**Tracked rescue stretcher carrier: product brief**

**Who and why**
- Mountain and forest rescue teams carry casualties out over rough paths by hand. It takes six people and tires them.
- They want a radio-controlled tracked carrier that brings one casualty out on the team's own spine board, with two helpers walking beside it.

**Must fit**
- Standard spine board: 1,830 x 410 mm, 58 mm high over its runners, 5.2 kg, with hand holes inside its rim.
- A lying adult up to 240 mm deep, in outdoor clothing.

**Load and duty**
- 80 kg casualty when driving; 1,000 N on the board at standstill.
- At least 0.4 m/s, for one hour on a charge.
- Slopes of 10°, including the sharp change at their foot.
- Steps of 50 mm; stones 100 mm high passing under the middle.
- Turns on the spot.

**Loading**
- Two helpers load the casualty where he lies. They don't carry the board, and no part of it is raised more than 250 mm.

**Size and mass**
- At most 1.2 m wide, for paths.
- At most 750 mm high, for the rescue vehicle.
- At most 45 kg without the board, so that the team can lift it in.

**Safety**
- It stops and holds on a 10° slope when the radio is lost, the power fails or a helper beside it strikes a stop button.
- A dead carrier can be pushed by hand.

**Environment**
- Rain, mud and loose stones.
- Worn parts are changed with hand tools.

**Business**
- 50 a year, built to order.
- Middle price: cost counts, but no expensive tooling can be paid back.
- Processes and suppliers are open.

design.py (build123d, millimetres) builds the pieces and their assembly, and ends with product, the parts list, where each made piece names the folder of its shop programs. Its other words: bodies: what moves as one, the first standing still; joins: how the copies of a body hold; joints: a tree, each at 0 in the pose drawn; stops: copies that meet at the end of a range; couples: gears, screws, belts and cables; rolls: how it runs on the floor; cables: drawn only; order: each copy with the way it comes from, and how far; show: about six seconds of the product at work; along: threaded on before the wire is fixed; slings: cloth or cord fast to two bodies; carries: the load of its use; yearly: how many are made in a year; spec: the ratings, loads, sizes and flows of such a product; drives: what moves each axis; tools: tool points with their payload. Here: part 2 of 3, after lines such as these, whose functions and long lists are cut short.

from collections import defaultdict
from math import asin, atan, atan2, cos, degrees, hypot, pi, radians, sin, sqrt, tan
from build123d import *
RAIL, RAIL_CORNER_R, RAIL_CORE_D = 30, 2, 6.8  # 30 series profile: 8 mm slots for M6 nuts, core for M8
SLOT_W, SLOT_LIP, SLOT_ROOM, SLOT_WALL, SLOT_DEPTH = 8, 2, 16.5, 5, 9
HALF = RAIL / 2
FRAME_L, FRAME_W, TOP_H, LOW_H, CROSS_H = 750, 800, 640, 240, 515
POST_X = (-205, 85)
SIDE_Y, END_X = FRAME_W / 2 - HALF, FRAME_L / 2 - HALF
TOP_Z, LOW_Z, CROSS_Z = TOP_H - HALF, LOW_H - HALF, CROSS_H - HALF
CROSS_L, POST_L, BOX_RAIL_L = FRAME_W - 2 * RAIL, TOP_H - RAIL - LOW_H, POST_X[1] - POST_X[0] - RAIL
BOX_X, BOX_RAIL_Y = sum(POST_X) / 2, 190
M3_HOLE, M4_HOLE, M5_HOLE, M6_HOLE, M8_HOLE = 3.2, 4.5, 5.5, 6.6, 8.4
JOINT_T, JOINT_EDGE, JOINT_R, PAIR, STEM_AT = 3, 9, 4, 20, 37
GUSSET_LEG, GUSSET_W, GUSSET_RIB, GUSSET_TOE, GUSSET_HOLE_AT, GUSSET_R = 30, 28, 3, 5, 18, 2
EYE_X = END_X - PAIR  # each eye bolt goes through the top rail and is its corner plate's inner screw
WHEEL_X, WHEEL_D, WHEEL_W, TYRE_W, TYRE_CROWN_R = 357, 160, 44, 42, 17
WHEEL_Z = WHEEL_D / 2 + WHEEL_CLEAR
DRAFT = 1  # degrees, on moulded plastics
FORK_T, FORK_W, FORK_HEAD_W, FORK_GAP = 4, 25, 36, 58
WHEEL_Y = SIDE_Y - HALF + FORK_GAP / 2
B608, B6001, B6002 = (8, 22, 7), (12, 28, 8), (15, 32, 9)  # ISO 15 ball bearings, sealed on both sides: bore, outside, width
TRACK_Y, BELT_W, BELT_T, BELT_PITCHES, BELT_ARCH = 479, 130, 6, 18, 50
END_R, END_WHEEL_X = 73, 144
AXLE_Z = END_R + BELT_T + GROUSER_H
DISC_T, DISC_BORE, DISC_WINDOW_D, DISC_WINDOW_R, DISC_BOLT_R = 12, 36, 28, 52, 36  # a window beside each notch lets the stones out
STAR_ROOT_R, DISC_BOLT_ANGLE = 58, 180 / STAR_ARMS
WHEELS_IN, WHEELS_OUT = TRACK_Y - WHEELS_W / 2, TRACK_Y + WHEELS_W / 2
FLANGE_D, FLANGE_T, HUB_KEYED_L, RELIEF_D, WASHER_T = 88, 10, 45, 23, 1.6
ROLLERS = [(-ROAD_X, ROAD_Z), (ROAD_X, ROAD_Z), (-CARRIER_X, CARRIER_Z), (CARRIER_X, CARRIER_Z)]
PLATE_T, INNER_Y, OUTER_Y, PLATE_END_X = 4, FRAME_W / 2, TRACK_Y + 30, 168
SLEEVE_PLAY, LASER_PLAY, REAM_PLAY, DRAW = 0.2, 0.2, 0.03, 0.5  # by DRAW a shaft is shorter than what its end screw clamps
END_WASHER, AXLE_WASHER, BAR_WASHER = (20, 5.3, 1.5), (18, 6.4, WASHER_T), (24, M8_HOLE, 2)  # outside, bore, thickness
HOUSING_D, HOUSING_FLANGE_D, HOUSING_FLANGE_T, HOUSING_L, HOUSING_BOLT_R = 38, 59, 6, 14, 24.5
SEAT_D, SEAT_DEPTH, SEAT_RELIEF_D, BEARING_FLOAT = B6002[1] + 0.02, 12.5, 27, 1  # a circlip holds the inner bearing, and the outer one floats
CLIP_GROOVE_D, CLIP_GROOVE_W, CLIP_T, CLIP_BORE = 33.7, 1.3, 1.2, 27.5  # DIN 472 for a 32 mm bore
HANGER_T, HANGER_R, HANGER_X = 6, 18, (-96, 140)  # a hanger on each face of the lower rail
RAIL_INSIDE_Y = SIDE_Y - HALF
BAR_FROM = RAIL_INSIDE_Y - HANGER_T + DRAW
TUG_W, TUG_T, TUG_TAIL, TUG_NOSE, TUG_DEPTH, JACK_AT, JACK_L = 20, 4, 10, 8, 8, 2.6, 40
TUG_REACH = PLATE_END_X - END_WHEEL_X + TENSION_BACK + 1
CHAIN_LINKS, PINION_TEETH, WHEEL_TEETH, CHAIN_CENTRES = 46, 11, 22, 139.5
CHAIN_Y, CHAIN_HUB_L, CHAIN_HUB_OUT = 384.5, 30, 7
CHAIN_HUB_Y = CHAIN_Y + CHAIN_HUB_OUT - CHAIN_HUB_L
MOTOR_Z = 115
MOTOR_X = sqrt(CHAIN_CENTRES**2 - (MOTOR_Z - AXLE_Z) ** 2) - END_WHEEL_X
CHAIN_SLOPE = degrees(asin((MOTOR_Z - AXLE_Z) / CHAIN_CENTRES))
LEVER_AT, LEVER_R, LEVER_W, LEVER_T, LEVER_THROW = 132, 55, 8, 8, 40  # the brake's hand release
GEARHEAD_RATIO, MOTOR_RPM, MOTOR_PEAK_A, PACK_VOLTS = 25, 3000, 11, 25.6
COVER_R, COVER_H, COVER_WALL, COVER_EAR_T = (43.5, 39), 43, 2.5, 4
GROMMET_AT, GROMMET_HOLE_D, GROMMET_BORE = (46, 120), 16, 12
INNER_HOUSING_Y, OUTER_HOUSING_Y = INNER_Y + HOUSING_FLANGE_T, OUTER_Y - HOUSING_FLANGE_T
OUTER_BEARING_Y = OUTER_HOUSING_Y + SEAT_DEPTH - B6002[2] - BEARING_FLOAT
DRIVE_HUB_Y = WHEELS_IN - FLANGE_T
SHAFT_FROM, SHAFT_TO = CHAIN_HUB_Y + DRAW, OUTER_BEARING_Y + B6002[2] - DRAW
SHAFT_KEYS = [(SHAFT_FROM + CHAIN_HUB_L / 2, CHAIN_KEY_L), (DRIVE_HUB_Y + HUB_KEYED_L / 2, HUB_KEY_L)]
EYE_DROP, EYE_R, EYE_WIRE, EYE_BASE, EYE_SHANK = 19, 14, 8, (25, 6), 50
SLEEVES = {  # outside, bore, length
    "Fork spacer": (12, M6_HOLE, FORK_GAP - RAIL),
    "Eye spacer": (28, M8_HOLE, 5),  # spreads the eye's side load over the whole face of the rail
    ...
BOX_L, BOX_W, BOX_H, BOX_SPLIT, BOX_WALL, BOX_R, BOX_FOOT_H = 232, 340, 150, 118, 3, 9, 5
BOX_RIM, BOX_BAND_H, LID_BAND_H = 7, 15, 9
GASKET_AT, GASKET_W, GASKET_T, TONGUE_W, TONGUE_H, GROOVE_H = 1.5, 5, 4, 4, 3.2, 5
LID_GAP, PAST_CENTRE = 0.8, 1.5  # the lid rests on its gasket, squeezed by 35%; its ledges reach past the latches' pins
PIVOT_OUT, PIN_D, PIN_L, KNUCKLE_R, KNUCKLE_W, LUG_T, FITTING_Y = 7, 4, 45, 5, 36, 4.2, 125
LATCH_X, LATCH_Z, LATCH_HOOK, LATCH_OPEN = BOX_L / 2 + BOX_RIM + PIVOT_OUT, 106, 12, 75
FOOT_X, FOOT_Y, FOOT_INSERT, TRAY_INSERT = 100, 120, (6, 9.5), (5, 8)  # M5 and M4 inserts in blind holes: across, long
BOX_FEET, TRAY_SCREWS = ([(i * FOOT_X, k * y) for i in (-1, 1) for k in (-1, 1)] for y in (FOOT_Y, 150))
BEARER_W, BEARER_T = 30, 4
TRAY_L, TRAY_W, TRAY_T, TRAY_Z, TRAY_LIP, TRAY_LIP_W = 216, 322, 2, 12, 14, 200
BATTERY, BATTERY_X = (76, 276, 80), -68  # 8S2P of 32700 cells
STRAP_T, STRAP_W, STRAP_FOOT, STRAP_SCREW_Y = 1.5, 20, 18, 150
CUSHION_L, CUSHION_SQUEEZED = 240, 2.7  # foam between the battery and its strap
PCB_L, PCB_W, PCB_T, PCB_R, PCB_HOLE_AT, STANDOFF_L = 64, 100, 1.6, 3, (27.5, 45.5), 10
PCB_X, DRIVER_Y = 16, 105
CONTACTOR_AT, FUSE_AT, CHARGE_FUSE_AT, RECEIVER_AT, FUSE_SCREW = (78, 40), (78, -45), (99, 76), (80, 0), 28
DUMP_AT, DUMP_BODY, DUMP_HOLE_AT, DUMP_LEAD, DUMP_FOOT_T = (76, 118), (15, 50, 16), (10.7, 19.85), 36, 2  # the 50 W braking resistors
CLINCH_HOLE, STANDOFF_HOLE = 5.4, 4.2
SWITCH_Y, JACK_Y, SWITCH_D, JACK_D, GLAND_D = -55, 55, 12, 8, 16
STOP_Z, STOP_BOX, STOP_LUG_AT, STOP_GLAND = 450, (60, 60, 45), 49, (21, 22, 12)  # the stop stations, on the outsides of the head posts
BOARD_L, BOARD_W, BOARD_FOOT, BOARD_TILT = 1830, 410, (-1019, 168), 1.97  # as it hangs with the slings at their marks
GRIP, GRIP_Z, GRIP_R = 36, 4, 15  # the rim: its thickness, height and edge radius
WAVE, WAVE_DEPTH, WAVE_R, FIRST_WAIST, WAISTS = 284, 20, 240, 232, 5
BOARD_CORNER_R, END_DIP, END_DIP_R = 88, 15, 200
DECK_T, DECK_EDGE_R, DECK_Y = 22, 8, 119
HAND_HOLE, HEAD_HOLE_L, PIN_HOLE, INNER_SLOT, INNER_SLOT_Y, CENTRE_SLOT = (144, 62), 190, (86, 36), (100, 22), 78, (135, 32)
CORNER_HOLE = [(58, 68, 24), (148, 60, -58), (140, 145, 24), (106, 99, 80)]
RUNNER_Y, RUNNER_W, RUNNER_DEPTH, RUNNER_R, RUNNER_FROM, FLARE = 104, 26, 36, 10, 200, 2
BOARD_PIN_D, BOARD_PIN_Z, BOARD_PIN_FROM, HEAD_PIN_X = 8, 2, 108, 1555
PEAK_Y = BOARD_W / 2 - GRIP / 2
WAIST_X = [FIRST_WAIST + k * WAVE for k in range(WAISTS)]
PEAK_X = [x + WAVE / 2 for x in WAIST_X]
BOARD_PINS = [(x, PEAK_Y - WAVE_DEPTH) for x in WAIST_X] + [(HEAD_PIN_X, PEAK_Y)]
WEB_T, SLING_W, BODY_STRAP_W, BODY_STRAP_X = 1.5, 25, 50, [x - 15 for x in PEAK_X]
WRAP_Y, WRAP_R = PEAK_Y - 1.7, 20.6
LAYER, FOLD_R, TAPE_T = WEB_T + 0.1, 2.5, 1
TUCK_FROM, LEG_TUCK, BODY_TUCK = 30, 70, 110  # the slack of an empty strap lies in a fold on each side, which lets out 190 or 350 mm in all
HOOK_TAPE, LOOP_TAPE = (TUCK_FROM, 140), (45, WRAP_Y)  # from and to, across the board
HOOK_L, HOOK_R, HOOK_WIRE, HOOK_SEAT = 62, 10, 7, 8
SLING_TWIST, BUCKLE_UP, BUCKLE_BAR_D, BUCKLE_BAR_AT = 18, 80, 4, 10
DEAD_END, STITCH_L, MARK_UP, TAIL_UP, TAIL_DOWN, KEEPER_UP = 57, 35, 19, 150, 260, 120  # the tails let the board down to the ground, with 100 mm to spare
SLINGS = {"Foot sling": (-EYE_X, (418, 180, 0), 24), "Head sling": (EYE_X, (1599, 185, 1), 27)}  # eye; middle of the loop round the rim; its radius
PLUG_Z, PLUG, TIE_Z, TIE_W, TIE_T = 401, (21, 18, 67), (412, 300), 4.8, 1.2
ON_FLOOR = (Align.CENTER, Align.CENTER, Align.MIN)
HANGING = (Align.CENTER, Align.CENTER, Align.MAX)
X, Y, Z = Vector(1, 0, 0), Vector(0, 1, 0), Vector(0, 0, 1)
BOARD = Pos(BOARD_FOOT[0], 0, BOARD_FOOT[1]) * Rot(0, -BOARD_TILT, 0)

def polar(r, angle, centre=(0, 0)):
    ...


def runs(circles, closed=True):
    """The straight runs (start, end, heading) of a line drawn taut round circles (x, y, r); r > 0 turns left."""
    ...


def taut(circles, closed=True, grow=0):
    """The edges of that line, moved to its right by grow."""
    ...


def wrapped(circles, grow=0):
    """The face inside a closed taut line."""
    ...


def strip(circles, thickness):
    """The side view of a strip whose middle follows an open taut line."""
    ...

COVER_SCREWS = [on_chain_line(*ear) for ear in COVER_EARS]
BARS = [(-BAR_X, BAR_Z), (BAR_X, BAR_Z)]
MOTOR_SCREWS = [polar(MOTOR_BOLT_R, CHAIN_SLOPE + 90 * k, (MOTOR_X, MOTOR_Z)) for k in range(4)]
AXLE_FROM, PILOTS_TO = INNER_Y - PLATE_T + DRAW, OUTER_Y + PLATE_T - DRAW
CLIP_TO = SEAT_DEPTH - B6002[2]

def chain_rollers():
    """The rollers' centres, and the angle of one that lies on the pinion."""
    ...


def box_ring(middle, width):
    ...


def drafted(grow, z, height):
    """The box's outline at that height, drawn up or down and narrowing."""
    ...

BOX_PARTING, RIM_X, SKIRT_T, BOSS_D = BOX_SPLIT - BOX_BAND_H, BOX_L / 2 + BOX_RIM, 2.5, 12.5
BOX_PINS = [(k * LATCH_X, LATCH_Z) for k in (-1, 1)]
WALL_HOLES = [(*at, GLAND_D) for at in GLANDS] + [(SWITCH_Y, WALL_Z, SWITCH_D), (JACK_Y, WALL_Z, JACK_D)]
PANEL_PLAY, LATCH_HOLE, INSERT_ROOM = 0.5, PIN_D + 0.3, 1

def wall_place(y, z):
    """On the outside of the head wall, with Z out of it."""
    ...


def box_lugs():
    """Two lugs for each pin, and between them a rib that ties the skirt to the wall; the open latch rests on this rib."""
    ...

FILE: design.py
def box_moulding():
    band = drafted(BOX_RIM, BOX_PARTING, BOX_BAND_H) - drafted(BOX_RIM - SKIRT_T, BOX_PARTING, BOX_BAND_H - BOX_WALL)
    walls, room, tongue, ribs = drafted(0, BOX_SPLIT, -BOX_SPLIT), drafted(-BOX_WALL, BOX_SPLIT, BOX_WALL - BOX_SPLIT), box_ring(GASKET_AT, TONGUE_W), box_lugs()
    with BuildPart() as part:
        add(walls)
        fillet(part.edges().group_by(Axis.Z)[0], 4.5)
        add(band)
        add(ribs)
        add(room.fillet(1.5, room.edges().group_by(Axis.Z)[0]), mode=Mode.SUBTRACT)
        extrude(Pos(0, 0, BOX_SPLIT) * tongue, amount=TONGUE_H)
        with Locations(BOX_FEET):  # no hole goes through the floor
            Cone(BOSS_D / 2 - 0.3, BOSS_D / 2, BOX_FOOT_H, align=HANGING)
            Cone(BOSS_D / 2, BOSS_D / 2 - 0.3, FOOT_INSERT[1] + INSERT_ROOM + BOX_WALL - BOX_FOOT_H, align=ON_FLOOR)
        with Locations([(x, y, -BOX_FOOT_H) for x, y in BOX_FEET]):
            Cylinder(FOOT_INSERT[0] / 2, FOOT_INSERT[1] + INSERT_ROOM, align=ON_FLOOR, mode=Mode.SUBTRACT)
        with Locations([(x, y, TRAY_Z) for x, y in TRAY_SCREWS]):
            Cone(TRAY_INSERT[0] + 0.3, TRAY_INSERT[0], TRAY_Z - 1, align=HANGING)
            Cylinder(TRAY_INSERT[0] / 2, TRAY_INSERT[1] + INSERT_ROOM, align=HANGING, mode=Mode.SUBTRACT)
    return part.part


def make_box():
    moulding = box_moulding()
    with BuildPart() as part:
        add(moulding)
        for y, z, d in WALL_HOLES:
            with Locations(wall_place(y, z)):
                Hole((d + PANEL_PLAY) / 2, BOX_WALL + 1)
        with BuildSketch(Plane.XZ):
            with Locations(BOX_PINS):
                Circle(PIN_D / 2)
        extrude(amount=BOX_W, both=True, mode=Mode.SUBTRACT)
    return part.part


def make_lid():
    ledge = PIVOT_OUT + PAST_CENTRE
    shell, band, room = drafted(0, BOX_SPLIT, BOX_H - BOX_SPLIT), drafted(BOX_RIM, BOX_SPLIT, LID_BAND_H), drafted(-BOX_WALL, BOX_SPLIT, BOX_H - BOX_SPLIT - BOX_WALL)
    groove = drafted(GASKET_AT + GASKET_W / 2 + 0.3, BOX_SPLIT, GROOVE_H) - drafted(GASKET_AT - GASKET_W / 2 - 0.2, BOX_SPLIT + GROOVE_H, -GROOVE_H)
    sides = [Rot(0, 0, angle) * Pos(0, y) for angle in (0, 180) for y in (-FITTING_Y, FITTING_Y)]
    with BuildPart() as part:
        add(shell)
        fillet(part.edges().group_by(Axis.Z)[-1], 4)
        add(band)
        with BuildSketch(Plane.XY.offset(BOX_SPLIT)):  # a hollow ledge for each latch
            with Locations([side * Pos(1 - RIM_X, 0) for side in sides]):
                Rectangle(ledge + 1, KNUCKLE_W, align=(Align.MAX, Align.CENTER))
        extrude(amount=LID_BAND_H, taper=DRAFT)
        with BuildSketch(Plane.XY.offset(BOX_SPLIT)):
            with Locations([side * Pos(-RIM_X, 0) for side in sides]):
                Rectangle(ledge - SKIRT_T, KNUCKLE_W - 2 * SKIRT_T, align=(Align.MAX, Align.CENTER))
        extrude(amount=LID_BAND_H - BOX_WALL, taper=DRAFT, mode=Mode.SUBTRACT)
        add([room.fillet(1.5, room.edges().group_by(Axis.Z)[-1]), groove], mode=Mode.SUBTRACT)
    return part.part


def make_latch():
    """Its origin is its pin. As it swings in, the long hook draws the lid down on its gasket; past centre, the gasket holds it shut."""
    reach, back = BOX_SPLIT + LID_GAP + LID_BAND_H - LATCH_Z, -PAST_CENTRE - 0.2
    hook = [(back, 0), (back, reach), (LATCH_HOOK - 4, reach), (LATCH_HOOK, reach + 1), (LATCH_HOOK - 0.5, reach + 3), (2, reach + 4)]
    with BuildPart() as part:
        with BuildSketch(Plane.XZ):
            Circle(KNUCKLE_R)
            Polygon(*hook, (-3, reach + 4), (-KNUCKLE_R, reach + 1), (-KNUCKLE_R, 0), align=None)
            with Locations(Location((0, 0), -LATCH_OPEN)):  # a finger tab that meets the box when the latch is open
                Polygon((0, 0), (3, -11), (PIVOT_OUT, -11), (PIVOT_OUT, -8), (4, 0), align=None)
            Circle(LATCH_HOLE / 2, mode=Mode.SUBTRACT)
        extrude(amount=KNUCKLE_W / 2 - 0.3, both=True)
        with Locations((-KNUCKLE_R, 0, reach / 2 + 2)):
            Box(2, KNUCKLE_W - 12, reach - 10, mode=Mode.SUBTRACT)
    return part.part


def make_latch_pin():
    with BuildPart() as part:
        Cylinder(PIN_D / 2, PIN_L, align=ON_FLOOR)
        with Locations((0, 0, PIN_L)):  # the ridges beside its three grooves, which bite into the lug, are drawn as a cone
            Cone(PIN_D / 2, PIN_D / 2 + 0.05, PIN_L / 2, align=HANGING)
    return part.part


def make_gasket():
    ring = box_ring(GASKET_AT, GASKET_W)
    with BuildPart() as part:
        extrude(ring, amount=GASKET_T)
    return part.part


def make_battery_cushion():
    with BuildPart() as part:
        Box(STRAP_W, CUSHION_L, GASKET_T, align=ON_FLOOR)
    return part.part


def make_bearer():
    with BuildPart() as part:
        with BuildSketch():
            RectangleRounded(BEARER_W, 2 * BOX_RAIL_Y + RAIL, JOINT_R)
            with Locations((0, -BOX_RAIL_Y), (0, BOX_RAIL_Y)):
                Circle(M6_HOLE / 2, mode=Mode.SUBTRACT)
            with Locations((0, -FOOT_Y), (0, FOOT_Y)):
                Circle(M5_HOLE / 2, mode=Mode.SUBTRACT)
        extrude(amount=BEARER_T)
    return part.part


PCB_HOLES = [(i * PCB_HOLE_AT[0], k * PCB_HOLE_AT[1]) for i in (-1, 1) for k in (-1, 1)]
STANDOFFS = [(PCB_X + x, at + y) for at in (-DRIVER_Y, 0, DRIVER_Y) for x, y in PCB_HOLES]
TAB_AT = 22  # from the middle of the relay, or of the charge fuse, to its screw
TAB_SCREWS = [(x, y + TAB_AT) for x, y in (CONTACTOR_AT, CHARGE_FUSE_AT)]
CLINCHES = [(BATTERY_X, -STRAP_SCREW_Y), (BATTERY_X, STRAP_SCREW_Y), *TAB_SCREWS, (FUSE_AT[0], FUSE_AT[1] - FUSE_SCREW), (FUSE_AT[0], FUSE_AT[1] + FUSE_SCREW)]
DUMPS = [(DUMP_AT[0], k * DUMP_AT[1]) for k in (-1, 1)]
DUMP_HOLES = [(k * DUMP_HOLE_AT[0], k * DUMP_HOLE_AT[1]) for k in (-1, 1)]
DUMP_SCREWS = [(x + u, y + v) for x, y in DUMPS for u, v in DUMP_HOLES]
BATTERY_STOPS = [(BATTERY_X + (BATTERY[0] + STANDOFF_HOLE) / 2 + 0.2, k * 90) for k in (-1, 1)]
LIP_BEND_X = BATTERY_X - BATTERY[0] / 2 - 0.2 + TRAY_T  # where the bend begins


def tray_blank():
    """The floor of the tray, with a relief at each end of the lip."""
    with BuildSketch() as blank:
        RectangleRounded(TRAY_L, TRAY_W, 5)
        with Locations((LIP_BEND_X + TRAY_T, 0)):
            Rectangle(TRAY_LIP, TRAY_LIP_W + 3 * TRAY_T, align=(Align.MAX, Align.CENTER), mode=Mode.SUBTRACT)
        for points, d in ((TRAY_SCREWS, M4_HOLE), (STANDOFFS + BATTERY_STOPS + DUMP_SCREWS, STANDOFF_HOLE), (CLINCHES, CLINCH_HOLE)):
            with Locations(points):
                Circle(d / 2, mode=Mode.SUBTRACT)
    return blank.sketch


def make_tray():
    """The battery stands between a lip and two standoffs."""
    t, blank = TRAY_T, tray_blank()
    lip = strip([(LIP_BEND_X + 2 * t, t / 2, 0), (LIP_BEND_X, 2 * t, -1.5 * t), (LIP_BEND_X - 1.5 * t, TRAY_LIP, 0)], t)
    with BuildPart() as part:
        extrude(blank, amount=t)
        extrude(Plane.XZ * lip, amount=TRAY_LIP_W / 2, both=True)
    return part.part


def battery_strap_path():
    r, side, top = 1.5 * STRAP_T, BATTERY[1] / 2 + 0.5 + STRAP_T / 2, BATTERY[2] + CUSHION_SQUEEZED + STRAP_T / 2
    half = [(side + STRAP_FOOT, STRAP_T / 2, 0), (side + r, STRAP_T / 2 + r, r), (side - r, top - r, -r)]
    return [(-y, z, r) for y, z, r in half] + half[::-1]


def make_battery_strap():
    with BuildPart() as part:
        extrude(Plane.YZ * strip(battery_strap_path(), STRAP_T), amount=STRAP_W / 2, both=True)
        with Locations((0, -STRAP_SCREW_Y), (0, STRAP_SCREW_Y)):
            Hole(M4_HOLE / 2)
    return part.part


def circuit_board():
    with BuildPart() as part:
        with BuildSketch():
            RectangleRounded(PCB_L, PCB_W, PCB_R)
            with Locations(PCB_HOLES):
                Circle(M3_HOLE / 2, mode=Mode.SUBTRACT)
        extrude(amount=PCB_T)
    return part.part


def make_driver_board():
    return circuit_board()


def make_controller_board():
    return circuit_board()


BATTERY_POST, BATTERY_POST_D = (29, 30, 6), 12  # from the pack's middle along X and Y, and its height
BOOT_WALL, BOOT_H, BOOT_MOUTH_D = 2, 10, 9


def make_battery():
    with BuildPart() as part:
        Box(*BATTERY, align=ON_FLOOR)
        fillet(part.edges(), 3)
        with Locations([(BATTERY_POST[0], k * BATTERY_POST[1], BATTERY[2]) for k in (-1, 1)]):
            Cylinder(BATTERY_POST_D / 2, BATTERY_POST[2], align=ON_FLOOR)
    return part.part


def make_terminal_boot():
    with BuildPart() as part:
        Cylinder(BATTERY_POST_D / 2 + BOOT_WALL, BOOT_H, align=ON_FLOOR)
        fillet(part.edges().group_by(Axis.Z)[-1], BOOT_WALL)
        Cylinder(BATTERY_POST_D / 2 - 0.1, BOOT_H - BOOT_WALL, align=ON_FLOOR, mode=Mode.SUBTRACT)
        Hole(BOOT_MOUTH_D / 2)
    return part.part


def make_brake_resistor():
    with BuildPart() as part:
        Box(*DUMP_BODY, align=ON_FLOOR)
        fillet(part.edges().filter_by(Axis.Y).group_by(Axis.Z)[-1], 3)
        with Locations(DUMP_HOLES):
            Box(8, 10, DUMP_FOOT_T, align=ON_FLOOR)
            Hole(M3_HOLE / 2)
        with Locations((0, 0, DUMP_BODY[2] / 2)):
            Box(4, 2 * DUMP_LEAD, 2)
    return part.part


CONTACTOR_H, CONTACTOR_BLADE_R, FUSE_H, FUSE_STUD, CHARGE_FUSE_LEAD, RECEIVER_H = 34, 8, 22, 15, 9, 11


def make_contactor():
    with BuildPart() as part:
        Box(28, 28, CONTACTOR_H - 8, align=ON_FLOOR)
        with Locations((0, 21, 0)):
            Box(14, 16, 2, align=ON_FLOOR)
        with Locations([(*polar(CONTACTOR_BLADE_R, 90 * k), 0) for k in range(4)]):
            Box(6.3, 1.2, CONTACTOR_H, align=ON_FLOOR)
        with Locations((0, TAB_AT)):
            Hole(M4_HOLE / 2)
    return part.part


def make_fuse_holder():
    with BuildPart() as part:
        Box(20, 44, FUSE_H - 5, align=ON_FLOOR)
        Box(14, 2 * FUSE_SCREW + 12, 2, align=ON_FLOOR)
        with Locations((0, -FUSE_STUD), (0, FUSE_STUD)):
            Cylinder(5, FUSE_H, align=ON_FLOOR)
        with Locations((0, -FUSE_SCREW), (0, FUSE_SCREW)):
            Hole(M4_HOLE / 2)
    return part.part


def make_charge_fuse():
    with BuildPart() as part:
        Box(12, 26, FUSE_H, align=ON_FLOOR)
        with Locations((0, TAB_AT - 2, 0)):
            Box(12, 16, 2, align=ON_FLOOR)
        with Locations((0, TAB_AT)):
            Hole(M4_HOLE / 2)
    return part.part


def make_receiver():
    with BuildPart() as part:
        Box(36, 20, RECEIVER_H, align=ON_FLOOR)
        fillet(part.edges().filter_by(Axis.Z), 2)
    return part.part


SWITCH_DEPTH, JACK_DEPTH, JACK_RIM = 26, 13, 2
SEAL_T = 0.8  # the 1 mm rubber washers of the wall's fittings, as their nuts squeeze them


def make_stop_box():
    """It lies on the post's face, z = 0, with its lug and its gland toward +Y."""
    with BuildPart() as part:
        Box(*STOP_BOX, align=ON_FLOOR)
        fillet(part.edges().filter_by(Axis.Z), 3)
        with Locations((0, STOP_LUG_AT)):
            Box(2 * JOINT_EDGE, 2 * STOP_LUG_AT - STOP_BOX[1], JOINT_T, align=ON_FLOOR)
        with Locations([(0, STOP_LUG_AT + k * PAIR / 2) for k in (-1, 1)]):
            Hole(M6_HOLE / 2)
        with Locations(Location((-STOP_GLAND[0], STOP_BOX[1] / 2, STOP_GLAND[1]), (-90, 0, 0))):
            Cylinder(6, STOP_GLAND[2], align=ON_FLOOR)
    return part.part


def make_stop_button():
    with BuildPart() as part:
        Cylinder(14.5, 8, align=ON_FLOOR)
        Cylinder(9, 14, align=ON_FLOOR)
        with Locations((0, 0, 14)):
            Cylinder(20, 9, align=ON_FLOOR)
        fillet(part.edges().group_by(Axis.Z)[-1], 6)
    return part.part


def make_main_switch():
    with BuildPart() as part:
        Cylinder(SWITCH_D / 2, 8, align=ON_FLOOR)
        Cylinder(SWITCH_D / 2, BOX_WALL, align=HANGING)
        with Locations((0, 0, -BOX_WALL)):
            Box(17, 29, SWITCH_DEPTH - BOX_WALL, align=HANGING)
        with Locations(Location((0, 0, 6), (7, 0, 0))):
            Cone(2, 3, 20, align=ON_FLOOR)
    return part.part


def make_jack():
    with BuildPart() as part:
        Cylinder(5, JACK_RIM, align=ON_FLOOR)
        Cylinder(JACK_D / 2, 8, align=HANGING)
        Cylinder(3.25, JACK_DEPTH, align=HANGING)
        with Locations((0, 0, JACK_RIM)):
            Hole(2.8, 9)
    return part.part


def make_socket_cap():
    with BuildPart() as part:
        Cylinder(6, 3, align=ON_FLOOR)
        Cylinder(2.9, 6, align=HANGING)
    return part.part


def make_gland():
    with BuildPart() as part:
        Cylinder(GLAND_D / 2, 8, align=HANGING)
        with BuildSketch():
            RegularPolygon(19 / 2, 6, major_radius=False)
        extrude(amount=3.5)
        with BuildSketch(Plane.XZ):
            Polygon((0, 3.5), (7.6, 3.5), (7.6, 5.5), (10.6, 5.5), (10.6, 19), (7.6, 25), (0, 25), align=None)
        revolve(axis=Axis.Z)
        Hole(4.5)
    return part.part


def make_motor_plug():
    """A sealed two-pole pair, mated."""
    with BuildPart() as part:
        Box(*PLUG)
        chamfer(part.edges().filter_by(Axis.Z).group_by(Axis.X)[0], 2)
    return part.part


def make_cable_tie(high=8):
    """Round a 30 mm rail and what lies on its -X face, so high."""
    path = [(HALF - 2, HALF - 2, 2), (2 - HALF - high, HALF - 2, 2), (2 - HALF - high, 2 - HALF, 2), (HALF - 2, 2 - HALF, 2)]
    band = wrapped(path, TIE_T) - wrapped(path)
    with BuildPart() as part:
        extrude(band, amount=TIE_W / 2, both=True)
        with Locations((-HALF - high - 0.5, 0)):
            Box(5, 6, 7, align=(Align.MAX, Align.CENTER, Align.CENTER))
    return part.part


# ================================================================ spine board and straps
def rim_circles():
    """The rim's middle line, round the board from the foot end."""
    corner_x, corner_y = GRIP / 2 + BOARD_CORNER_R, PEAK_Y - BOARD_CORNER_R
    side = [(corner_x, corner_y, BOARD_CORNER_R)]
    for waist, peak in zip(WAIST_X, PEAK_X):
        side += [(waist, PEAK_Y - WAVE_DEPTH + WAVE_R, -WAVE_R), (peak, PEAK_Y - WAVE_R, WAVE_R)]
    side.append((BOARD_L - corner_x, corner_y, BOARD_CORNER_R))
    dip = GRIP / 2 + END_DIP - END_DIP_R
    return [(dip, 0, -END_DIP_R), *[(x, -y, r) for x, y, r in side], (BOARD_L - dip, 0, -END_DIP_R), *side[::-1]]


def deck_openings(grow):
    with BuildSketch() as openings:
        for k in (-1, 1):
            for x in PEAK_X:
                length = HEAD_HOLE_L if x == PEAK_X[-1] else HAND_HOLE[0]
                with Locations((x + (length - HAND_HOLE[0]) / 2, k * (DECK_Y + HAND_HOLE[1] / 2))):
                    RectangleRounded(length + 2 * grow, HAND_HOLE[1] + 2 * grow, 22 + grow)
                with Locations((x, k * INNER_SLOT_Y)):
                    SlotOverall(INNER_SLOT[0] + 2 * grow, INNER_SLOT[1] + 2 * grow)
            with Locations([(x, k * (DECK_Y + PIN_HOLE[1] / 2)) for x in WAIST_X]):
                SlotOverall(PIN_HOLE[0] + 2 * grow, PIN_HOLE[1] + 2 * grow)
            add(wrapped([(x, k * y, r) for x, y, r in CORNER_HOLE][::k], grow))
            add(wrapped([(BOARD_L - x, k * y, r) for x, y, r in CORNER_HOLE][::-k], grow))
        with Locations([(x, 0) for x in WAIST_X[1:]]):
            SlotOverall(CENTRE_SLOT[0] + 2 * grow, CENTRE_SLOT[1] + 2 * grow)
    return openings.sketch


def make_spine_board():
    """Deck, rim and two runners in one sealed, foam-filled moulding, with the strap pins moulded in. Its inside is left undrawn"""
    openings, clear, rim = deck_openings(0), deck_openings(0.3), rim_circles()
    band = wrapped(rim, GRIP / 2) - wrapped(rim, -GRIP / 2)
    with BuildPart() as grip:
        extrude(Pos(0, 0, GRIP_Z) * band, amount=GRIP / 2, both=True)
        fillet(grip.edges().group_by(Axis.Z)[0] + grip.edges().group_by(Axis.Z)[-1], GRIP_R)
    with BuildPart() as runners:
        with Locations([(BOARD_L / 2, k * RUNNER_Y, -RUNNER_DEPTH) for k in (-1, 1)]):
            Box(BOARD_L - 2 * RUNNER_FROM, RUNNER_W, RUNNER_DEPTH + 6, align=ON_FLOOR)
        fillet(runners.edges(), RUNNER_R)
    with BuildPart() as flares:  # each runner meets the deck at 45 degrees
        with Locations([(BOARD_L / 2, k * RUNNER_Y, -DECK_T / 2 - FLARE - 3) for k in (-1, 1)]):
            Box(BOARD_L - 2 * (RUNNER_FROM - FLARE - 3), RUNNER_W + 2 * (FLARE + 3), DECK_T, align=ON_FLOOR)
        chamfer(flares.edges().group_by(Axis.Z)[0], FLARE + 6)
        extrude(clear, amount=DECK_T, both=True, mode=Mode.SUBTRACT)
    with BuildPart() as part:
        with Locations((BOARD_L / 2, 0)):
            Box(BOARD_L + 100, BOARD_W + 100, DECK_T)
        extrude(openings, amount=DECK_T, both=True, mode=Mode.SUBTRACT)
        fillet([edge for face in part.faces().filter_by(Axis.Z) for wire in face.inner_wires() for edge in wire.edges()], DECK_EDGE_R)
        extrude(wrapped(rim), amount=DECK_T, both=True, mode=Mode.INTERSECT)
        add([grip.part, runners.part, flares.part])
        for x, y in BOARD_PINS:
            with Locations([Location((x, k * BOARD_PIN_FROM, BOARD_PIN_Z), (-90 * k, 0, 0)) for k in (-1, 1)]):
                Cylinder(BOARD_PIN_D / 2, y - BOARD_PIN_FROM, align=ON_FLOOR)
    return part.part


TAIL_Z = GRIP_Z + WRAP_R + WEB_T / 2  # the middle of a strap's end, on top of the rim


def body_strap_path(tuck):
    """From the middle: a fold of slack, down through the hand hole, round the rim, and back on top, where it is pulled tight and pressed shut."""
    deck, top, bend = (DECK_T + WEB_T) / 2, TAIL_Z - WEB_T - 2 * TAPE_T, 12
    half = [(tuck, deck + FOLD_R, FOLD_R), (TUCK_FROM, top - FOLD_R, -FOLD_R), (HOOK_TAPE[1], top - bend, -bend), (WRAP_Y, GRIP_Z, TAIL_Z - GRIP_Z), (LOOP_TAPE[0], TAIL_Z, 0)]
    return [(-y, z, r) for y, z, r in half[::-1]] + half


def body_strap(tuck):
    with BuildPart() as part:
        extrude(Plane.YZ * strip(body_strap_path(tuck), WEB_T), amount=BODY_STRAP_W / 2, both=True)
    return part.part


def make_leg_strap():
    return body_strap(LEG_TUCK)


def make_body_strap():
    return body_strap(BODY_TUCK)


def make_tape(reach):
    with BuildPart() as part:
        with Locations((0, reach[0])):
            Box(BODY_STRAP_W, reach[1] - reach[0], TAPE_T, align=(Align.CENTER, Align.MIN, Align.MAX))
    return part.part


def make_spine_strap():
    with BuildPart() as part:
        with BuildSketch():
            Rectangle(BODY_STRAP_X[-1] - BODY_STRAP_X[0] + BODY_STRAP_W, BODY_STRAP_W)
        extrude(amount=WEB_T)
    return part.part


def sling_line(name, side):
    """The eye bolt's place; the sling's plane, with its origin on the hook's bar, X down the sling and Y outward; and the length to the lower loop."""
    eye_x, (x, y, z), _ = SLINGS[name]
    eye, loop = Vector(eye_x, side * SIDE_Y, TOP_H - RAIL - SLEEVES["Eye spacer"][2] - EYE_DROP), (BOARD * Pos(x, side * y, z)).position
    down = (loop - eye).normalized()
    out = (Plane(BOARD).x_dir.cross(down) * side).normalized().rotate(Axis((0, 0, 0), down), -side * SLING_TWIST * eye_x / EYE_X)
    bar = eye + down * (EYE_R - HOOK_SEAT + HOOK_L)
    return Plane(eye + Z * EYE_DROP, (down.X, down.Y, 0), -Z).location, Plane(bar, down, down.cross(out)).location, (loop - bar).length


BAR_WRAP_R = (BUCKLE_BAR_D + WEB_T) / 2


def sling_path(name):
    """One length of webbing, and the buckle's place on its outer leg, with X up that leg and Y toward the inner one.

    The dead end is turned round the buckle's lower bar and sewn. From there it goes round the rim, over the hook, and down
    to the cam on the upper bar. The tail is folded along the leg, under a keeper.
    """
    length, top, bottom = sling_line(name, 1)[2], (HOOK_WIRE + WEB_T) / 2, SLINGS[name][2] + WEB_T / 2
    _, end, lean = runs([(0, 0, -top), (length, 0, -bottom)], False)[0]
    buckle = Location(polar(-BUCKLE_UP, lean, end), lean + 180)
    on_leg = lambda up, inward, r=0: (*tuple((buckle * Pos(up, inward)).position)[:2], r)
    dead, neck, back = -BUCKLE_BAR_AT - DEAD_END, 6, -2 * BAR_WRAP_R
    anchor = [on_leg(dead, LAYER), on_leg(-BUCKLE_BAR_AT - 12, LAYER + neck, neck), on_leg(-BUCKLE_BAR_AT, BAR_WRAP_R, -BAR_WRAP_R)]
    tail = [on_leg(BUCKLE_BAR_AT, -BAR_WRAP_R, BAR_WRAP_R), on_leg(BUCKLE_BAR_AT + TAIL_UP, back - FOLD_R, -FOLD_R), on_leg(BUCKLE_BAR_AT + TAIL_UP - TAIL_DOWN, back - 2 * FOLD_R)]
    return anchor + [(length, 0, -bottom), (0, 0, -top)] + tail, buckle


def sling(name):
    with BuildPart() as part:
        extrude(strip(sling_path(name)[0], WEB_T), amount=SLING_W / 2, both=True)
    return part.part


def make_foot_sling():
    return sling("Foot sling")


def make_head_sling():
    return sling("Head sling")


def make_buckle():
    """Two cheeks, two bars, and the sprung cam that presses the webbing on the upper bar."""
    grip, outer = BUCKLE_BAR_AT - BAR_WRAP_R - WEB_T / 2, -2 * (BAR_WRAP_R + FOLD_R) + WEB_T
    with BuildPart() as part:
        with BuildSketch():
            with Locations((0, -1)):
                RectangleRounded(34, 16, 4)
        extrude(amount=SLING_W / 2 + 3.5, both=True)
        Box(40, 40, SLING_W + 1, mode=Mode.SUBTRACT)
        with BuildSketch():
            with Locations((-BUCKLE_BAR_AT, BAR_WRAP_R), (BUCKLE_BAR_AT, -BAR_WRAP_R)):
                Circle(BUCKLE_BAR_D / 2)
            Polygon((grip, -1), (0, -1), (-3, -5), (-15, outer + 2.5), (-15, outer), (3, outer), (grip, -4.5), align=None)
        extrude(amount=SLING_W / 2 + 1, both=True)
    return part.part


def make_sling_seam():
    """The thread of the box and cross that sews the dead end to its leg; only its top side is drawn"""
    across, thread = SLING_W - 5, 0.8
    with BuildPart() as part:
        with BuildSketch(Plane.XZ.offset(WEB_T / 2)):
            with Locations((3 - BUCKLE_BAR_AT - DEAD_END + STITCH_L / 2, 0)):
                Rectangle(STITCH_L, across)
                Rectangle(STITCH_L - 2 * thread, across - 2 * thread, mode=Mode.SUBTRACT)
                for k in (-1, 1):
                    Rectangle(hypot(STITCH_L, across) - 2 * thread, thread, rotation=k * degrees(atan(across / STITCH_L)))
        extrude(amount=thread / 2)
    return part.part


def make_sling_mark():
    """A row of thread across the leg, which stands at the buckle when the sling has its right length; only its inner side is drawn"""
    with BuildPart() as part:
        with Locations((MARK_UP, WEB_T / 2, 0)):
            Box(2, 0.4, SLING_W - 5, align=(Align.CENTER, Align.MIN, Align.CENTER))
    return part.part


def make_tail_keeper():
    stack = 2 * (BAR_WRAP_R + FOLD_R) + WEB_T
    with BuildPart() as part:
        with BuildSketch(Plane.YZ.offset(KEEPER_UP)):
            with Locations(((WEB_T - stack) / 2, 0)):
                RectangleRounded(stack + 2 * TAPE_T, SLING_W + 2 * TAPE_T, TAPE_T)
                Rectangle(stack, SLING_W, mode=Mode.SUBTRACT)
        extrude(amount=10, both=True)
    return part.part


HOOK_CIRCLES = [(HOOK_R - HOOK_L, 0, HOOK_R), (-5, -13, 5), (-5, 13, 5)]
GATE_FROM, GATE_L, LOCK_D, LOCK_L = 4, 32, 10, 16
HOOK_TONGUE, GATE_PIN_D = (2.5, 6, 6), 3  # the gate's fork turns on a pin through this tongue
GATE_ENDS = [polar(along, runs(HOOK_CIRCLES)[0][2], runs(HOOK_CIRCLES)[0][0]) for along in (GATE_FROM, GATE_FROM + GATE_L)]
GATE_NOSE, GATE_HEEL = (Plane.XZ.from_local_coords(end) for end in GATE_ENDS)
GATE_HINGE = Plane(GATE_HEEL, Y, GATE_NOSE - GATE_HEEL).location
GATE_PIN = GATE_HINGE * Location((-HOOK_WIRE / 2, 0, HOOK_TONGUE[2] / 2), (0, 90, 0))


def hook_wire(circles):
    line = Plane.XZ * Wire(taut(circles, False))
    with BuildPart() as part:
        with BuildSketch(Plane(line @ 0, z_dir=line % 0)):
            Circle(HOOK_WIRE / 2)
        sweep(path=line)
    return part.part


def make_snap_hook():
    """Its origin is the middle of the bar that the sling lies on."""
    wire = hook_wire([(*GATE_ENDS[1], 0), *HOOK_CIRCLES[1:], HOOK_CIRCLES[0], (*GATE_ENDS[0], 0)])
    with BuildPart() as part:
        add(wire)
        with Locations(GATE_HINGE):
            Box(*HOOK_TONGUE, align=ON_FLOOR)
        with Locations(GATE_PIN):
            Cylinder(GATE_PIN_D / 2, HOOK_WIRE, align=ON_FLOOR, mode=Mode.SUBTRACT)
    return part.part


def make_hook_gate():
    """Its sleeve is screwed up to the hook's nose, and locks it."""
    with BuildPart() as part:
        with Locations(GATE_HINGE):
            Cylinder(HOOK_WIRE / 2, GATE_L, align=ON_FLOOR)
            Box(HOOK_TONGUE[0] + SLEEVE_PLAY, LOCK_D, HOOK_TONGUE[2] + SLEEVE_PLAY, align=ON_FLOOR, mode=Mode.SUBTRACT)
            with Locations((0, 0, GATE_L - GATE_FROM)):
                Cylinder(LOCK_D / 2, LOCK_L, align=HANGING)
        with Locations(GATE_PIN):
            Cylinder(GATE_PIN_D / 2, HOOK_WIRE, align=ON_FLOOR, mode=Mode.SUBTRACT)
    return part.part


def make_eye_bolt():
    """The ring swivels on its bolt and turns into the pull; the two are drawn as one"""
    with BuildPart() as part:
        Cylinder(8 / 2, EYE_SHANK, align=HANGING)
        Cylinder(EYE_BASE[0] / 2, EYE_BASE[1], align=ON_FLOOR)
        with Locations(Location((0, 0, EYE_DROP), (90, 0, 0))):
            Torus(EYE_R, EYE_WIRE / 2)
    return part.part


# ================================================================ standard parts
BUTTON_HEADS = {4: (7.6, 2.2, 2.5), 5: (9.5, 2.75, 3), 6: (10.5, 3.3, 4), 8: (14, 4.4, 5)}  # ISO 7380: across, high, key
HEXAGONS = {5: (8, 3.5), 8: (13, 5.3)}  # ISO 4017: across flats, high


def make_button_screw(d, length):
    across, high, key = BUTTON_HEADS[d]
    with BuildPart() as part:
        with BuildSketch(Plane.XZ):
            with BuildLine():
                Polyline((0.22 * across + 0.1, high), (0, high), (0, -length), (0.4 * d, -length), (d / 2, 0.1 * d - length), (d / 2, 0), (across / 2, 0), (across / 2, 0.15 * high))
                RadiusArc((across / 2, 0.15 * high), (0.22 * across + 0.1, high), -0.6 * across)
            make_face()
        revolve(axis=Axis.Z)
        with BuildSketch(Plane.XY.offset(high)):
            RegularPolygon(key / 2, 6, major_radius=False)
        extrude(amount=-0.6 * high, mode=Mode.SUBTRACT)
    return part.part


def make_hex_bolt(d, length):
    with BuildPart() as part:
        Cylinder(d / 2, length, align=HANGING)
        chamfer(part.edges().group_by(Axis.Z)[0], 0.08 * d)
        with BuildSketch():
            RegularPolygon(HEXAGONS[d][0] / 2, 6, major_radius=False)
        extrude(amount=HEXAGONS[d][1])
    return part.part


def make_pan_screw():
    with BuildPart() as part:
        Cylinder(2.8, 2.4, align=ON_FLOOR)
        fillet(part.edges().group_by(Axis.Z)[-1], 1.2)
        Cylinder(1.5, 6, align=HANGING)
    return part.part


def make_nut(d, flats, height):
    with BuildPart() as part:
        with BuildSketch():
            RegularPolygon(flats / 2, 6, major_radius=False)
            Circle(d / 2, mode=Mode.SUBTRACT)
        extrude(amount=height)
    return part.part


def make_lock_nut(d, flats, hexagon, height):
    with BuildPart() as part:
        with BuildSketch():
            RegularPolygon(flats / 2, 6, major_radius=False)
        extrude(amount=hexagon)
        Cylinder(0.45 * flats, height, align=ON_FLOOR)
        Hole(d / 2)
    return part.part


def make_ring(outside, bore, length):
    with BuildPart() as part:
        Cylinder(outside / 2, length, align=ON_FLOOR)
        if bore:
            Hole(bore / 2)
    return part.part


def make_insert(thread, across, length):
    with BuildPart() as part:
        Cylinder(across / 2, length, align=HANGING)
        Hole(thread / 2)
    return part.part


def make_clinch_nut(thread, across, high, shank):
    with BuildPart() as part:
        Cylinder(across / 2, high, align=ON_FLOOR)
        Cylinder(shank / 2, 0.9, align=HANGING)
        Hole(thread / 2)
    return part.part


# ================================================================ where each copy goes, on which body, and in which step
PLACES, BODIES = defaultdict(list), defaultdict(list, frame=[])
ORDER, JOINS, JOINTS, COUPLES, STOPS, DRIVES, ROLLING, HUNG, CABLES = ([] for _ in range(9))
RAILS, SLOT_NUTS = {}, defaultdict(list)
SIDES = {"right": -1, "left": 1}


def fit(piece, place, body="frame"):
    """Adds a copy, and gives its name."""
    PLACES[piece].append(place)
    BODIES[body].append(name := f"{piece}-{len(PLACES[piece])}")
    return name


def put(steps, copies, way=None, travel=30, **how):
    steps.append({"put": [copies] if isinstance(copies, str) else copies, **({"from": way, "travel": travel} if way else {}), **how})


def group(name, steps):
    """Builds the steps aside, and gives the name by which they are put in as one."""
    ORDER.append({"group": name, "steps": steps})
    return "@" + name


def at(origin, z_dir, x_dir=None):
    return Plane(origin, x_dir or (Y if abs(z_dir.X) > 0.9 else X), z_dir).location


def fit_rail(piece, centre, axis):
    RAILS[name := fit(piece, at(centre, axis))] = axis
    return name


def screw_to_rail(rail, point, out, grip=JOINT_T, pair=False):
    """One M6 screw or a pair, with the slot nut under that point of the rail's face; 7 or 8 mm of each screw go into the 9 mm slot."""
    SLOT_NUTS[rail].append(fit("Twin slot nut" if pair else "Slot nut", at(point, out, RAILS[rail])))
    length = 2 * ((grip + SLOT_DEPTH - 1) // 2)
    return [fit(f"Screw M6x{length:g}", at(point + RAILS[rail] * along + out * grip, out)) for along in ((-PAIR / 2, PAIR / 2) if pair else (0,))]

def fit_plate(steps, through, butting, node, stem, out, inward=None):
    """A tee plate, or at a rail's end a corner plate, over the joint whose middle is node; stem runs along the butting rail."""
    bar, face = inward or stem.cross(out), node + out * HALF
    put(steps, fit("Corner plate" if inward else "Tee plate", at(face + out * (JOINT_T / 2), bar.cross(stem), bar)), out, 10)
    put(steps, screw_to_rail(through, face, out, pair=not inward) + screw_to_rail(butting, face + stem * STEM_AT, out, pair=True), out, 12)


def fit_gusset(steps, through, butting, node, stem, along, piece="Gusset"):
    corner = node + (stem + along) * HALF
    put(steps, fit(piece, at(corner, stem, along)), (stem + along).normalized(), 30)
    put(steps, screw_to_rail(through, corner + along * GUSSET_HOLE_AT, stem), stem, 45)
    put(steps, screw_to_rail(butting, corner + stem * GUSSET_HOLE_AT, along), along, 45)


def lay_out_gantry():
    """Gives the steps, and the lower, cross and box rails and the posts."""
    steps = []
    low = {s: fit_rail("Long rail", Vector(0, s * SIDE_Y, LOW_Z), X) for s in (-1, 1)}
    top = {s: fit_rail("Top rail", Vector(0, s * SIDE_Y, TOP_Z), X) for s in (-1, 1)}
    posts = {(x, s): fit_rail("Post", Vector(x, s * SIDE_Y, LOW_H + POST_L / 2), Z) for s in (-1, 1) for x in POST_X}
    cross = {x: fit_rail("Cross rail", Vector(x, 0, CROSS_Z), Y) for x in POST_X}
    ends = {k: fit_rail("Cross rail", Vector(k * END_X, 0, TOP_Z), Y) for k in (-1, 1)}
    under_box = {s: fit_rail("Box rail", Vector(BOX_X, s * BOX_RAIL_Y, CROSS_Z), X) for s in (-1, 1)}
    put(steps, "@" + cross[POST_X[0]])
    for s, rail in under_box.items():
        put(steps, "@" + rail, Z, 40)
    put(steps, "@" + cross[POST_X[1]], X, 40)
    for s, rail in under_box.items():
        for x, stem in zip(POST_X, (X, -X)):
            fit_plate(steps, cross[x], rail, Vector(x, s * BOX_RAIL_Y, CROSS_Z), stem, Z)
    for (x, s), post in posts.items():
        node = Vector(x, s * SIDE_Y, CROSS_Z)
        put(steps, "@" + post, Y * s, 40)
        fit_plate(steps, post, cross[x], node, Y * -s, -X)
        for along in (-Z, Z) if s > 0 else (-Z,):
            fit_gusset(steps, post, cross[x], node, Y * -s, along)
    for rails, z, stem, gussets in ((low, LOW_Z, Z, (-X,)), (top, TOP_Z, -Z, (-X, X))):
        for s, rail in rails.items():
            put(steps, "@" + rail, -stem, 40)
            for x in POST_X:
                for along in gussets:
                    fit_gusset(steps, rail, posts[x, s], Vector(x, s * SIDE_Y, z), stem, along)
                for out in (-Y, Y):
                    fit_plate(steps, rail, posts[x, s], Vector(x, s * SIDE_Y, z), stem, out)
    for k, end in ends.items():
        put(steps, "@" + end, Z, 40)
        for s in (-1, 1):
            node = Vector(k * END_X, s * SIDE_Y, TOP_Z)
            fit_plate(steps, top[s], end, node, Y * -s, Z, X * -k)
            fit_gusset(steps, top[s], end, node, Y * -s, X * -k, "Corner angle")
        caps = {fit("End cap", at(Vector(k * FRAME_L / 2, s * SIDE_Y, z), X * k)): rails[s] for rails, z in ((low, LOW_Z), (top, TOP_Z)) for s in (-1, 1)}
        put(steps, list(caps), X * k, 15)
        JOINS.extend([cap, rail, "press"] for cap, rail in caps.items())
    return steps, low, cross, under_box, posts


def hinge(name, point, axis=Y, on="frame", **more):
    JOINTS.append({"name": name, "type": "hinge", "on": on, "moves": name, "at": point, "axis": axis, **more})


def fit_bearing(size, place, inner_body, outer_body, seat=None):
    """Both rings; the outer one is pressed into its seat, if that is named."""
    rings = [fit(f"Bearing {size} inner ring", place, inner_body), fit(f"Bearing {size} outer ring", place, outer_body)]
    if seat:
        JOINS.append([rings[1], seat, "press"])
    return rings


def lay_out_wheel(steps, name, x, s, rail):
    out, spot = Y * s, lambda y, z=WHEEL_Z: Vector(x, s * y, z)
    flat = lambda y: at(Vector(x, s * (y + FORK_T / 2) + FORK_T / 2, WHEEL_Z), -Y)
    inside, outside, own = WHEEL_Y - FORK_GAP / 2, WHEEL_Y + FORK_GAP / 2, []
    hub, tyre = (fit(piece, at(spot(WHEEL_Y), out), name) for piece in ("Wheel hub", "Tyre"))
    put(own, [hub, tyre])
    put(own, fit_bearing(608, at(spot(WHEEL_Y - WHEEL_W / 2), out), "frame", name, hub), -out, 15)
    put(own, fit("Wheel sleeve", at(spot(WHEEL_Y - WHEEL_W / 2 + B608[2]), out)), out, 45)
    put(own, fit_bearing(608, at(spot(WHEEL_Y + WHEEL_W / 2), -out), "frame", name, hub), out, 15)
    put(steps, fit("Fork strap", flat(inside - FORK_T)), -out, 10)
    put(steps, screw_to_rail(rail, spot(inside, LOW_Z), -out, FORK_T, True), -out, 15)
    put(steps, fit("Axle bolt", at(spot(inside - FORK_T), -out)), -out, 85)
    put(steps, fit("Wheel collar", at(spot(inside), out)), out, 85)
    put(steps, group(name, own), out, 80)
    put(steps, fit("Wheel collar", at(spot(outside), -out)), out, 30)
    put(steps, [fit("Fork spacer", at(spot(SIDE_Y + HALF, LOW_Z) + X * (k * PAIR / 2), out)) for k in (-1, 1)], out, 10)
    put(steps, fit("Fork strap", flat(outside)), out, 25)
    put(steps, screw_to_rail(rail, spot(SIDE_Y + HALF, LOW_Z), out, FORK_GAP - RAIL + FORK_T, True), out, 45)
    put(steps, fit("Long nut", at(spot(outside + FORK_T), out)), out, 20)
    hinge(name, spot(WHEEL_Y))  # the fork is bolted fast, and doesn't swivel
    ROLLING.append([name, tyre])


def lay_out_track(main, side, s, rail):
    out, drive, motor, release, steps = Y * s, f"{side} track", f"{side} motor", f"{side} brake release", []
    spot = lambda xz, y: Vector(xz[0], s * y, xz[1])
    axial = lambda xz, y, way=1, angle=0: at(spot(xz, y), out * way, Vector(cos(radians(angle)), 0, sin(radians(angle))))
    flat = lambda y, t: at(Vector(0, s * (y + t / 2) + t / 2, 0), -Y)
    ring = lambda xz, r, count, first=0: [polar(r, first + 360 * k / count, xz) for k in range(count)]
    drive_at, idler_at, motor_at = (-END_WHEEL_X, AXLE_Z), (END_WHEEL_X, AXLE_Z), (MOTOR_X, MOTOR_Z)
    inner_face, outer_face = INNER_Y - PLATE_T, OUTER_Y + PLATE_T

    def drive_bearing(steps, y, face, way, room=0):
        put(steps, housing := fit("Bearing housing", place := axial(drive_at, y, way)), out * -way, 20)
        put(steps, [fit("Screw M4x10", axial(xz, face, way)) for xz in ring(drive_at, HOUSING_BOLT_R, 3)], out * way, 12)
        put(steps, fit_bearing(6002, place * Pos(0, 0, CLIP_TO - room), drive, "frame"), out * -way, 20)
        if not room:
            put(steps, clip := fit("Circlip", place * Pos(0, 0, CLIP_TO - CLIP_T)), out * -way, 10)
            JOINS.append([clip, housing, "snap"])

    def end_screws(steps, places, y, way, screw, washer, size, body="frame"):
        put(steps, [fit(washer, axial(xz, y, way), body) for xz in places], out * way, 10)
        put(steps, [fit(screw, axial(xz, y + way * size[2], way), body) for xz in places], out * way, 25)

    shaft_end = lambda xz, y, way, body: end_screws(steps, [xz], y, way, "Screw M5x12", "End washer", END_WASHER, body)
    axle_ends = lambda y, way: end_screws(steps, ROLLERS, y, way, "Screw M6x14", "Axle washer", AXLE_WASHER)
    bar_ends = lambda steps, y, way: end_screws(steps, BARS, y, way, "Screw M8x20", "Bar washer", BAR_WASHER)
    hangers = lambda y: [fit(piece, flat(y, HANGER_T)) for piece in ("Foot hanger", "Head hanger")]
    hanger_screws = lambda y, way: [screw for x in HANGER_X for screw in screw_to_rail(rail, spot((x, LOW_Z), y), out * way, HANGER_T, True)]

    def disc_bolts(steps, xz, body, nuts=False):
        bolts = ring(xz, DISC_BOLT_R, 4, DISC_BOLT_ANGLE * -s)
        for piece, face, way, travel in [("Screw M6x55", WHEELS_OUT, 1, 60), ("Lock nut M6", WHEELS_IN, -1, 12)][:1 + nuts]:
            put(steps, [fit("Washer M6", axial(bolt, face, way), body) for bolt in bolts], out * way, 12)
            put(steps, [fit(piece, axial(bolt, face + way * WASHER_T, way), body) for bolt in bolts], out * way, travel)

    def on_axle(name, xz, hub, own):
        """Bearings and axle of a roller or the idler, which then stands on the inner plate."""
        put(own, fit_bearing(6001, axial(xz, WHEELS_IN), "frame", name, hub), -out, 15)
        put(own, fit("Axle", axial(xz, AXLE_FROM)), -out, 65)
        put(own, fit("Bearing sleeve", axial(xz, WHEELS_IN + B6001[2])), out, 50)
        put(own, fit_bearing(6001, axial(xz, WHEELS_OUT, -1), "frame", name, hub), out, 25)
        put(own, fit("Axle collar", axial(xz, WHEELS_OUT)), out, 15)
        put(steps, group(name, own), out, 150)
        hinge(name, spot(xz, TRACK_Y))

    put(steps, fit("Inner plate", flat(inner_face, PLATE_T)))
    put(steps, fit("Grommet", axial(GROMMET_AT, INNER_Y - PLATE_T / 2)), out, 15)
    drive_bearing(steps, INNER_HOUSING_Y, inner_face, -1)
    phase = chain_rollers()[1]
    gearmotor = [fit("Gearmotor", axial(motor_at, INNER_Y, 1, CHAIN_SLOPE)), fit("Gearmotor shaft", axial(motor_at, INNER_Y, 1, phase), motor)]
    lever = fit("Brake lever", axial(motor_at, INNER_Y, 1, CHAIN_SLOPE - LEVER_THROW / 2), release)
    put(steps, gearmotor + [lever], out, 45)
    put(steps, [fit("Screw M5x12", axial(xz, inner_face, -1)) for xz in MOTOR_SCREWS], -out, 15)
    put(steps, hangers(INNER_Y), out, 10)
    put(steps, [fit("Cross bar", axial(xz, BAR_FROM)) for xz in BARS], out, 50)

    turning = []
    for k, xz in enumerate(ROLLERS, 1):
        put(own := [], roller := fit("Roller", axial(xz, TRACK_Y), name := f"{side} roller {k}"))
        on_axle(name, xz, roller, own)
        turning.append((name, roller))
    axle_ends(inner_face, -1)

    put(own := [], hub := fit("Idler hub", axial(idler_at, TRACK_Y), name := f"{side} idler"))
    put(own, fit("Running disc", axial(idler_at, WHEELS_IN), name), -out, 20)
    put(own, disc := fit("Running disc", axial(idler_at, WHEELS_OUT - DISC_T), name), out, 20)
    disc_bolts(own, idler_at, name, nuts=True)
    on_axle(name, idler_at, hub, own)
    turning.append((name, disc))

    put(own := [], fit("Drive shaft", axial(drive_at, SHAFT_FROM), drive))
    put(own, fit("Hub key", axial(drive_at, SHAFT_KEYS[1][0]), drive), X, 10)
    put(own, fit("Drive hub", axial(drive_at, DRIVE_HUB_Y), drive), out, 70)
    put(own, fit("Running disc", axial(drive_at, WHEELS_IN), drive), out, 60)
    put(own, star := fit("Drive star", axial(drive_at, WHEELS_IN + DISC_T), drive), out, 50)
    put(own, fit("Running disc", axial(drive_at, WHEELS_OUT - DISC_T), drive), out, 30)
    disc_bolts(own, drive_at, drive)
    put(own, fit("Hub sleeve", axial(drive_at, DRIVE_HUB_Y + HUB_KEYED_L), drive), out, 35)
    put(steps, group(f"{side} sprocket", own), out, 170)

    put(own := [], fit("Outer plate", flat(OUTER_Y, PLATE_T)))
    drive_bearing(own, OUTER_HOUSING_Y, outer_face, 1, BEARING_FLOAT)
    put(steps, group(f"{side} outer plate", own), path=[out * 13, X * 8, out * 35])  # it steps aside for the brake's lever
    bar_ends(steps, outer_face, 1)
    axle_ends(outer_face, 1)
    shaft_end(drive_at, OUTER_BEARING_Y + B6002[2], 1, drive)

    put(steps, fit("Chain wheel collar", axial(drive_at, CHAIN_Y + CHAIN_HUB_OUT), drive), -out, 35)
    put(steps, fit("Chain wheel key", axial(drive_at, SHAFT_KEYS[0][0]), drive), X, 10)
    chain_wheel, pinion = fit("Chain wheel", axial(drive_at, CHAIN_Y), drive), fit("Pinion", axial(motor_at, CHAIN_Y, 1, phase), motor)
    put(steps, [chain_wheel, pinion], -out, 35)
    shaft_end(drive_at, CHAIN_HUB_Y, -1, drive)
    shaft_end(motor_at, CHAIN_HUB_Y, -1, motor)
    put(steps, chain := fit("Chain", flat(CHAIN_Y, 0)), in_place="wound")  # laid round both wheels and closed with its connecting link
    put(steps, fit("Chain cover", axial(drive_at, inner_face, -1, CHAIN_SLOPE)), -out, COVER_H + 5)
    put(steps, [fit("Screw M4x8", axial(xz, inner_face - COVER_EAR_T, -1)) for xz in COVER_SCREWS], -out, COVER_H)
    put(own := [], cord := fit("Belt cord", loop := flat(TRACK_Y, 0) * Pos(0, AXLE_Z)))
    put(own, belt := fit("Track belt", loop), in_place="poured")  # pressed round its cord in the mould
    put(steps, group(f"{side} belt", own), in_place="wound")  # it is worked on from the outside with the idler run back, and it travels round
    JOINS.append([belt, cord, "overmould"])
    for face, way, name in ((inner_face, -1, "inner"), (outer_face, 1, "outer")):
        put(own := [], fit("Tensioner", tug := axial(idler_at, face, way)))
        jack = tug * Pos(PLATE_END_X - END_WHEEL_X, 0, -JACK_AT) * Rot(0, 90, 0)
        put(own, fit("Jam nut M5", jack * Pos(0, 0, END_WHEEL_X + TUG_REACH + TUG_NOSE - PLATE_END_X)), X, 10)
        put(own, fit("Jack screw", jack * Pos(0, 0, JACK_L)), X, JACK_L + 5)
        put(steps, group(f"{side} {name} tensioner", own), out * way, 45)
        put(steps, fit("Screw M6x16", tug * Pos(0, 0, TUG_T)), out * way, 25)
    put(main, group(f"{side} track unit", steps), out, 60)
    put(main, hanger_screws(INNER_Y, 1), out, 15)
    put(main, [fit("Hanger sleeve", axial(xz, RAIL_INSIDE_Y)) for xz in BARS], -out, 35)
    put(main, hangers(RAIL_INSIDE_Y - HANGER_T), -out, 40)
    put(main, hanger_screws(RAIL_INSIDE_Y, -1), -out, 15)
    bar_ends(main, RAIL_INSIDE_Y - HANGER_T, -1)

    hinge(drive, spot(drive_at, TRACK_Y))
    hinge(motor, spot(motor_at, CHAIN_Y))
    hinge(release, spot(motor_at, INNER_Y + LEVER_AT), -Y, range=[0, LEVER_THROW], holds_by=[lever, gearmotor[0]])
    STOPS.append({"joint": release, "at": LEVER_THROW, "between": [lever, gearmotor[0]]})
    COUPLES.append({"follows": motor, "drive": drive, "between": [pinion, chain_wheel], "belt": chain})
    COUPLES.extend({"follows": name, "drive": drive, "between": [wheel, star], "belt": belt} for name, wheel in turning)
    speed = MOTOR_RPM * 6 / GEARHEAD_RATIO * PINION_TEETH / WHEEL_TEETH
    DRIVES.append({"joint": drive, "by": gearmotor, "rated": 15, "peak": 25, "speed": speed, "brake": True})  # 0.41 N m x 50 x 0.75, which pulls 197 N at 0.48 m/s; the driver's comparators limit the peak
